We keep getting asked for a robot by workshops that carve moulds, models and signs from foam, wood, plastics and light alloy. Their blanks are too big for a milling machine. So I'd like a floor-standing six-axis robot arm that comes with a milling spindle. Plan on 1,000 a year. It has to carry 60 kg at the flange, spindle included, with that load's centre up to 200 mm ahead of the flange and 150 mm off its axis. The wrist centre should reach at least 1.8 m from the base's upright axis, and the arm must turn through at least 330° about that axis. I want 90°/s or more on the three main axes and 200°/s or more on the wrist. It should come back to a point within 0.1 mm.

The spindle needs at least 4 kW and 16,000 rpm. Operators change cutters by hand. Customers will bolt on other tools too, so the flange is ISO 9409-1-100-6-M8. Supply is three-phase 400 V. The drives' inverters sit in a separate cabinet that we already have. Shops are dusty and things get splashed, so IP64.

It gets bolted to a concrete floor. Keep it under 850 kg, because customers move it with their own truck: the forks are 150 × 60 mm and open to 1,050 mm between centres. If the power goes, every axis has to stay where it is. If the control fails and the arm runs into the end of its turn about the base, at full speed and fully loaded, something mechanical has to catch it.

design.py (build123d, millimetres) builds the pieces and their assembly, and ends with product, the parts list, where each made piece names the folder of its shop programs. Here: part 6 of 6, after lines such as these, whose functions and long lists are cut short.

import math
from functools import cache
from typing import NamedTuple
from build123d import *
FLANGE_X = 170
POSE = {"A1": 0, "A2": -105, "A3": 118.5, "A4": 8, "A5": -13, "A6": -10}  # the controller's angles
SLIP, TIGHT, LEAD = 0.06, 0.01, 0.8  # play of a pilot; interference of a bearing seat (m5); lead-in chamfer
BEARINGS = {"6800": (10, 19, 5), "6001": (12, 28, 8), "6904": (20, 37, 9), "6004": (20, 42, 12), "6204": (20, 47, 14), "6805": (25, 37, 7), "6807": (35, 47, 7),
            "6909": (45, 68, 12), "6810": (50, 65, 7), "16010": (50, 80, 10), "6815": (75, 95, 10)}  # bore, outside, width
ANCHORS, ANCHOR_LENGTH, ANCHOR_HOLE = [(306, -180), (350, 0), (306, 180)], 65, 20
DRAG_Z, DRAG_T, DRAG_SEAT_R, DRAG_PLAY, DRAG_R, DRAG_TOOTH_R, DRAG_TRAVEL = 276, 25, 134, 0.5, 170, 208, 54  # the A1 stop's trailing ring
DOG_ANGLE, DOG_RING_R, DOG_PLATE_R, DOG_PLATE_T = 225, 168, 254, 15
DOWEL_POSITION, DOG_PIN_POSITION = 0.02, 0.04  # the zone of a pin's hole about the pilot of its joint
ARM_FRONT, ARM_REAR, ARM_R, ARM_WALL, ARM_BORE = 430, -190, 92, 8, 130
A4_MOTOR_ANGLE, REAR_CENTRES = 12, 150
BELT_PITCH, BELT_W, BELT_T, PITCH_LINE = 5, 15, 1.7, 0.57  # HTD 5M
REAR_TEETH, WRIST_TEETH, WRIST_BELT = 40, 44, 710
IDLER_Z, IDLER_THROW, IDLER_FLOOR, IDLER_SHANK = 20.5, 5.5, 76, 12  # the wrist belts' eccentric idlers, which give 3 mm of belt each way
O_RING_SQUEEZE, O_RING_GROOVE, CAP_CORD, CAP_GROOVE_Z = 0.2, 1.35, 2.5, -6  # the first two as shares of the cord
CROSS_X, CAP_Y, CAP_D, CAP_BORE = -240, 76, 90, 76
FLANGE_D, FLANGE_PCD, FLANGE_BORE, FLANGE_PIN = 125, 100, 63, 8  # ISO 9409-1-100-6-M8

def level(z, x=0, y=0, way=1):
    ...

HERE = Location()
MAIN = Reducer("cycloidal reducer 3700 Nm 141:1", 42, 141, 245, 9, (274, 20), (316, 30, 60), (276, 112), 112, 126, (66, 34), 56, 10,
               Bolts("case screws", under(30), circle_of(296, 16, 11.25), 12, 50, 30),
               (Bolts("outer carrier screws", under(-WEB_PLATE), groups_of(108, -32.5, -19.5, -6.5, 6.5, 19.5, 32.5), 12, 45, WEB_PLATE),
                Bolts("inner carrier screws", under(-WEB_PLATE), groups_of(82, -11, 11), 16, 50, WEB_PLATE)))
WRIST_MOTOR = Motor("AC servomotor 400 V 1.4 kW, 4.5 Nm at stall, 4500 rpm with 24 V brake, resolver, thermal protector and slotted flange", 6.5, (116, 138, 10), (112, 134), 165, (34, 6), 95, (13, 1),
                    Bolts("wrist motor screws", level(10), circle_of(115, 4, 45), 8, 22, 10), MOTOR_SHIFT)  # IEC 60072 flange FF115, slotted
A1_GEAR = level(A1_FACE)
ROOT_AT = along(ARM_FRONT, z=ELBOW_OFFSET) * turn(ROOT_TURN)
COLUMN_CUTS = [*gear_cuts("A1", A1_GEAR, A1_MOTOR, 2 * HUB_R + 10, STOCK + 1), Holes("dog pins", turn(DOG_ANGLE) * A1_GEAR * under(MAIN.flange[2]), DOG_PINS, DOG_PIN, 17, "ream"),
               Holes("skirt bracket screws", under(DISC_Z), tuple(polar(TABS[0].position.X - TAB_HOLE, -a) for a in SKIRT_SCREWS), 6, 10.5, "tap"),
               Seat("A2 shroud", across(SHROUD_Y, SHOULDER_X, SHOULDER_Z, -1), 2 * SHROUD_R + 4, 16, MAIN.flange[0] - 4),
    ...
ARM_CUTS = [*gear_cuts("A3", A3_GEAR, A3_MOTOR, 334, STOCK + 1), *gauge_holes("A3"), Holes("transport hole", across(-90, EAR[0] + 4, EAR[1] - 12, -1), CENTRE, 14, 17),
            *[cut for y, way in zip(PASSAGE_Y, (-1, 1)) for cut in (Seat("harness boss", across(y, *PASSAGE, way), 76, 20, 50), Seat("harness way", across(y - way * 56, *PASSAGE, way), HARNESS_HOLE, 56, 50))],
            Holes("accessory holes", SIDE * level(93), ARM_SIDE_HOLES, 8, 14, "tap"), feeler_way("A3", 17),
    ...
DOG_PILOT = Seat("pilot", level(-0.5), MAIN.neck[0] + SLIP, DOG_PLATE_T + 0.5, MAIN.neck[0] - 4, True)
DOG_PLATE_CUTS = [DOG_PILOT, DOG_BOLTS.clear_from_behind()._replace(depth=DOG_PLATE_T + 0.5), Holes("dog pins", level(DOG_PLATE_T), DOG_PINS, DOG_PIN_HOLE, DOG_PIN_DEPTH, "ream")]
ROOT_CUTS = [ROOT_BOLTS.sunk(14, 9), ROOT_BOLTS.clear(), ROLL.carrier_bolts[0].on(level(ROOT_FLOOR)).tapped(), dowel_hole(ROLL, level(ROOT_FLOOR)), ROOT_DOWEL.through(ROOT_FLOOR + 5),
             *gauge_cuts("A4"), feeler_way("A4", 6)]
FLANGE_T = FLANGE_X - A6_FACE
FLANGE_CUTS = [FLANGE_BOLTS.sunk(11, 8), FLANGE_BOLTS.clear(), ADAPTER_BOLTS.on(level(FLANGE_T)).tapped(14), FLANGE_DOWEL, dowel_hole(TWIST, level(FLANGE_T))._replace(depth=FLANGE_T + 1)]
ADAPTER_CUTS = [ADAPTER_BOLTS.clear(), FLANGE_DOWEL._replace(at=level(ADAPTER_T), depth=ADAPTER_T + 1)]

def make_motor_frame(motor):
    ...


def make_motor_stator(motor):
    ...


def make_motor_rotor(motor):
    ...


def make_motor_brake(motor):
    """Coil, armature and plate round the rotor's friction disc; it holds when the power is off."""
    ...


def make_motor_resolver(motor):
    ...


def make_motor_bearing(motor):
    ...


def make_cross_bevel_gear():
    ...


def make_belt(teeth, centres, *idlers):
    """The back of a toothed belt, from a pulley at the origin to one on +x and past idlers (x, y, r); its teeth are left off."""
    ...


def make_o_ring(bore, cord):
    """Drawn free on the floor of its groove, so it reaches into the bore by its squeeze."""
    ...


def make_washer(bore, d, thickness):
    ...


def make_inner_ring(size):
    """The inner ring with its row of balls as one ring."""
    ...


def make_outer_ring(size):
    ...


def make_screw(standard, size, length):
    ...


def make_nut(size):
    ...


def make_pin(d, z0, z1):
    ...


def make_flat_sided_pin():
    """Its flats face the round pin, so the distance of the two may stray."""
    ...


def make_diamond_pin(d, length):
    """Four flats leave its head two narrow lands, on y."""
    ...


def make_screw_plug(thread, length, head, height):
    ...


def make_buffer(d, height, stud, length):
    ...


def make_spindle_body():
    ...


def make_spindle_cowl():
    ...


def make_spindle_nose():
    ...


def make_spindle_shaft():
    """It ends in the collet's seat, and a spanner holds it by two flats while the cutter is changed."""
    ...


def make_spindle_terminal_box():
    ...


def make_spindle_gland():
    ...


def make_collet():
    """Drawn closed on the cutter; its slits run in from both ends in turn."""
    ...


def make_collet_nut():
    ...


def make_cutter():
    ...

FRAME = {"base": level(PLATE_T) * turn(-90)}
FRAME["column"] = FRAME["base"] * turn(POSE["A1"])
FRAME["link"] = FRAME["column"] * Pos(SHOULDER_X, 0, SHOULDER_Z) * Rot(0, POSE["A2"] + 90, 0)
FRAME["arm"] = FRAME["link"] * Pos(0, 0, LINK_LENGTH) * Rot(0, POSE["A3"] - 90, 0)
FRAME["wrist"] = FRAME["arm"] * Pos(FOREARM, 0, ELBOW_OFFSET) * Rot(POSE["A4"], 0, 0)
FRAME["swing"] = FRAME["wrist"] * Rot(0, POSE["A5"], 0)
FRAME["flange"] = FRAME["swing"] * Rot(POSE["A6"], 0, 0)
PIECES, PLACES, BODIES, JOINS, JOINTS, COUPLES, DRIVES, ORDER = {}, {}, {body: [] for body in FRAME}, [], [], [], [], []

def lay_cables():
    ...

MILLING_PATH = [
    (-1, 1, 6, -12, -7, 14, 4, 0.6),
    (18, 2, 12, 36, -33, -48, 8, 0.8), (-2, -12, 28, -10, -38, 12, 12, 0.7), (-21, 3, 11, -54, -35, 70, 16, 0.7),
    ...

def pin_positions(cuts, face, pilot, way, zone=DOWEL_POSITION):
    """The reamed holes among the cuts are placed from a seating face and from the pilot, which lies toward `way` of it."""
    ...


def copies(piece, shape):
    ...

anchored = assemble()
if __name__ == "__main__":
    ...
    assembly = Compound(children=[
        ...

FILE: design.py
        *copies("Cross bevel gear", make_cross_bevel_gear()),  # Cross bevel gear
        *copies("Bearing 6001 inner ring", make_inner_ring("6001")),  # Bearing 6001 inner ring
        *copies("Bearing 6001 outer ring", make_outer_ring("6001")),  # Bearing 6001 outer ring
        *copies("Cap O-ring", make_o_ring(CAP_BORE, CAP_CORD)),  # Cap O-ring
        *copies("Wrist belt", make_belt(WRIST_TEETH, -CROSS_X, (-CROSS_X / 2, IDLER_Z, -BEARINGS["6904"][1] / 2 - BELT_T - 0.1))),  # Wrist belt
        *copies("Sight plug", make_screw_plug(24, 4, 36, 2.5)),  # Sight plug
        *copies("Wrist buffer", make_buffer(20, 6, 6, 8)),  # Wrist buffer
        *copies("Bearing 6909 inner ring", make_inner_ring("6909")),  # Bearing 6909 inner ring
        *copies("Bearing 6909 outer ring", make_outer_ring("6909")),  # Bearing 6909 outer ring
        *copies("Rear belt", make_belt(REAR_TEETH, REAR_CENTRES)),  # Rear belt
        *copies("Wrist motor frame", make_motor_frame(WRIST_MOTOR)),  # Wrist motor frame
        *copies("Wrist motor stator", make_motor_stator(WRIST_MOTOR)),  # Wrist motor stator
        *copies("Wrist motor rotor", make_motor_rotor(WRIST_MOTOR)),  # Wrist motor rotor
        *copies("Wrist motor brake", make_motor_brake(WRIST_MOTOR)),  # Wrist motor brake
        *copies("Wrist motor resolver", make_motor_resolver(WRIST_MOTOR)),  # Wrist motor resolver
        *copies("Wrist motor bearing", make_motor_bearing(WRIST_MOTOR)),  # Wrist motor bearing
        *copies("Bearing 6807 inner ring", make_inner_ring("6807")),  # Bearing 6807 inner ring
        *copies("Bearing 6807 outer ring", make_outer_ring("6807")),  # Bearing 6807 outer ring
        *copies("Spindle stator", make_washer(48, 82, 130)),  # Spindle stator
        *copies("Spindle shaft", make_spindle_shaft()),  # Spindle shaft
        *copies("Spindle body", make_spindle_body()),  # Spindle body
        *copies("Spindle nose", make_spindle_nose()),  # Spindle nose
        *copies("Spindle cowl", make_spindle_cowl()),  # Spindle cowl

        *copies("Spindle front bearing", make_washer(30.06, 55, 13)),  # Spindle front bearing
        *copies("Spindle rear bearing", make_washer(30.06, 82, 13)),  # Spindle rear bearing
        *copies("Spindle terminal box", make_spindle_terminal_box()),  # Spindle terminal box
        *copies("Spindle gland", make_spindle_gland()),  # Spindle gland
        *copies("Collet", make_collet()),  # Collet
        *copies("Collet nut", make_collet_nut()),  # Collet nut
        *copies("Cutter", make_cutter()),  # Cutter
        *copies("Anchor stud", make_pin(16, -ANCHOR_LENGTH, 0)),  # Anchor stud
        *copies("Button screw M3x10 zinc", make_screw("ISO7380", 3, 10)),  # Button screw M3x10 zinc
        *copies("Button screw M3x8 zinc", make_screw("ISO7380", 3, 8)),  # Button screw M3x8 zinc
        *copies("Button screw M5x10 zinc", make_screw("ISO7380", 5, 10)),  # Button screw M5x10 zinc
        *copies("Button screw M5x8 zinc", make_screw("ISO7380", 5, 8)),  # Button screw M5x8 zinc
        *copies("Button screw M6x10 zinc", make_screw("ISO7380", 6, 10)),  # Button screw M6x10 zinc
        *copies("Button screw M6x12 zinc", make_screw("ISO7380", 6, 12)),  # Button screw M6x12 zinc
        *copies("Button screw M6x16 zinc", make_screw("ISO7380", 6, 16)),  # Button screw M6x16 zinc
        *copies("Button screw M6x20 zinc", make_screw("ISO7380", 6, 20)),  # Button screw M6x20 zinc
        *copies("Button screw M6x8 zinc", make_screw("ISO7380", 6, 8)),  # Button screw M6x8 zinc
        *copies("Cap screw M10x45", make_screw("ISO4762", 10, 45)),  # Cap screw M10x45
        *copies("Cap screw M12x35", make_screw("ISO4762", 12, 35)),  # Cap screw M12x35
        *copies("Cap screw M12x45", make_screw("ISO4762", 12, 45)),  # Cap screw M12x45
        *copies("Cap screw M12x45 painted", make_screw("ISO4762", 12, 45)),  # Cap screw M12x45 painted
        *copies("Cap screw M12x50", make_screw("ISO4762", 12, 50)),  # Cap screw M12x50
        *copies("Cap screw M12x50 painted", make_screw("ISO4762", 12, 50)),  # Cap screw M12x50 painted
        *copies("Cap screw M12x65", make_screw("ISO4762", 12, 65)),  # Cap screw M12x65
        *copies("Cap screw M16x50", make_screw("ISO4762", 16, 50)),  # Cap screw M16x50
        *copies("Cap screw M16x50 painted", make_screw("ISO4762", 16, 50)),  # Cap screw M16x50 painted
        *copies("Cap screw M20x60", make_screw("ISO4762", 20, 60)),  # Cap screw M20x60
        *copies("Cap screw M4x10 zinc", make_screw("ISO4762", 4, 10)),  # Cap screw M4x10 zinc
        *copies("Cap screw M4x12 zinc", make_screw("ISO4762", 4, 12)),  # Cap screw M4x12 zinc
        *copies("Cap screw M4x14 zinc", make_screw("ISO4762", 4, 14)),  # Cap screw M4x14 zinc
        *copies("Cap screw M5x16", make_screw("ISO4762", 5, 16)),  # Cap screw M5x16
        *copies("Cap screw M5x20", make_screw("ISO4762", 5, 20)),  # Cap screw M5x20
        *copies("Cap screw M5x20 zinc", make_screw("ISO4762", 5, 20)),  # Cap screw M5x20 zinc
        *copies("Cap screw M5x25 painted", make_screw("ISO4762", 5, 25)),  # Cap screw M5x25 painted
        *copies("Cap screw M5x35", make_screw("ISO4762", 5, 35)),  # Cap screw M5x35
        *copies("Cap screw M5x55", make_screw("ISO4762", 5, 55)),  # Cap screw M5x55
        *copies("Cap screw M6x16", make_screw("ISO4762", 6, 16)),  # Cap screw M6x16
        *copies("Cap screw M6x16 zinc", make_screw("ISO4762", 6, 16)),  # Cap screw M6x16 zinc
        *copies("Cap screw M6x25", make_screw("ISO4762", 6, 25)),  # Cap screw M6x25
        *copies("Cap screw M6x25 painted", make_screw("ISO4762", 6, 25)),  # Cap screw M6x25 painted
        *copies("Cap screw M6x30 painted", make_screw("ISO4762", 6, 30)),  # Cap screw M6x30 painted
        *copies("Cap screw M6x45", make_screw("ISO4762", 6, 45)),  # Cap screw M6x45
        *copies("Cap screw M8x18", make_screw("ISO4762", 8, 18)),  # Cap screw M8x18
        *copies("Cap screw M8x20", make_screw("ISO4762", 8, 20)),  # Cap screw M8x20
        *copies("Cap screw M8x22", make_screw("ISO4762", 8, 22)),  # Cap screw M8x22
        *copies("Cap screw M8x25", make_screw("ISO4762", 8, 25)),  # Cap screw M8x25
        *copies("Cap screw M8x25 painted", make_screw("ISO4762", 8, 25)),  # Cap screw M8x25 painted
        *copies("Cap screw M8x30", make_screw("ISO4762", 8, 30)),  # Cap screw M8x30
        *copies("Cap screw M8x65", make_screw("ISO4762", 8, 65)),  # Cap screw M8x65
        *copies("Hexagon bolt M16x35 zinc", make_screw("ISO4017", 16, 35)),  # Hexagon bolt M16x35 zinc
        *copies("Set screw M5x5", make_screw("ISO4026", 5, 5)),  # Set screw M5x5
        *copies("Set screw M6x8", make_screw("ISO4026", 6, 8)),  # Set screw M6x8
        *copies("Dowel 10x20", make_pin(10, 0, 20)),  # Dowel 10x20
        *copies("Dowel 3x10", make_pin(3, 0, 10)),  # Dowel 3x10
        *copies("Dowel 8x20", make_pin(8, 0, 20)),  # Dowel 8x20
        *copies("Locating pin", make_pin(16, 0, 45)),  # Locating pin
        *copies("Flat-sided pin", make_flat_sided_pin()),  # Flat-sided pin
        *copies("Diamond pin 3x10", make_diamond_pin(3, 10)),  # Diamond pin 3x10
        *copies("Diamond pin 6x12", make_diamond_pin(6, 12)),  # Diamond pin 6x12
        *copies("Diamond pin 10x20", make_diamond_pin(10, 20)),  # Diamond pin 10x20
        *copies("Nut M16", make_nut(16)),  # Nut M16
        *copies("Nut M6", make_nut(6)),  # Nut M6
        *copies("Diamond pin 8x16", make_diamond_pin(8, 16)),  # Diamond pin 8x16
        *copies("Washer M16", make_washer(17, 30, 3)),  # Washer M16
    ])

    product = {
        "name": "Six-axis 60 kg industrial robot with milling spindle",
        "yearly": 1000,
        "pieces": PIECES, "bodies": BODIES, "joins": JOINS, "joints": JOINTS, "couples": COUPLES, "drives": DRIVES, "order": ORDER,
        "stands": False, "mounted": anchored,
        "stops": [{"joint": "A1 drag ring", "at": way * DRAG_TRAVEL, "between": ["Drag ring-1", "Base frame-1"]} for way in (-1, 1)],
        "followers": [{"joint": "A1 drag ring", "between": ["Drag ring-1", "Crash buffer-1", "Crash buffer-2"], "pushed": True}],
        "tolerances": {"Rotating column": pin_positions(COLUMN_CUTS, A1_GEAR * level(MAIN.flange[2]), MAIN.spigot[0] + SLIP, 1, DOG_PIN_POSITION),
                       "Dog plate": pin_positions(DOG_PLATE_CUTS, level(DOG_PLATE_T), DOG_PILOT.d, -1, DOG_PIN_POSITION),
                       "Arm housing": pin_positions(ARM_CUTS, ROOT_AT, ARM_BORE, -1),
                       "Wrist root": pin_positions(ROOT_CUTS, HERE, ARM_BORE - SLIP, -1),
                       "Tool flange": pin_positions(FLANGE_CUTS, level(FLANGE_T), FLANGE_BORE, -1),
                       "Adapter disc": pin_positions(ADAPTER_CUTS, HERE, FLANGE_BORE - SLIP, -1)},
        "tools": [{"on": "Tool flange-1", "at": tuple((FRAME["flange"] * Pos(FLANGE_X, 0, 0)).position), "payload_kg": 60}],
        # The controller stands in a cabinet of its own; its stop button drops the drives' contactor and the brake rail.
        # Motor rail: 600 V link from 3 x 400 V mains, 25 A. Each inverter is limited to its motor's current at stall and, for seconds, at peak torque:
        #   A1 and A2 19 and 45 A, A3 13 and 34 A, A4 to A6 5 and 13 A, on the motor socket's 70 A, 40 A and 16 A contacts for 690 V.
        #   26 mm harness (4 mm2 and 1.5 mm2 cores), a lead to the power plug of each of the six motors (30 A lasting, so 45 A for those seconds).
        # Brake rail: 24 V 6 A from the cabinet's brake output, twelve contacts of the motor socket, one pair in each motor lead.
        # Sensor rail: 24 V 0.5 A, data socket, resolver board, 16 mm harness, a lead to each resolver plug (resolver and thermistor).
        # Spindle: 380 V 10 A from its own inverter, spindle socket, orange cable (4 G 1.5 + 2 x 0.75) in the outer hose; its fan sits on its shaft.
        #   The pair takes the winding's thermal protector to the inverter's 24 V trip input. The collet is closed by hand, so it needs no air and no tool sensor.
        # Earth: 16 mm2 from the motor socket to the connection housing's stud and on to the base frame's; column, arm and spindle by the earth cores of their motors.
        # Fuses, the no-volt release and the guard's interlock are in the cabinet
        "cables": lay_cables(),
        "show": [{"move": {**dict(zip(POSE, angles)), "spindle": 360 * turns}, "seconds": seconds} for *angles, turns, seconds in MILLING_PATH],
        "spec": {"grams": 725000,
                 "volts": 400, "ip": 64, "mates": [["Tool flange-1", f"PCD {FLANGE_PCD}"]]},
    }
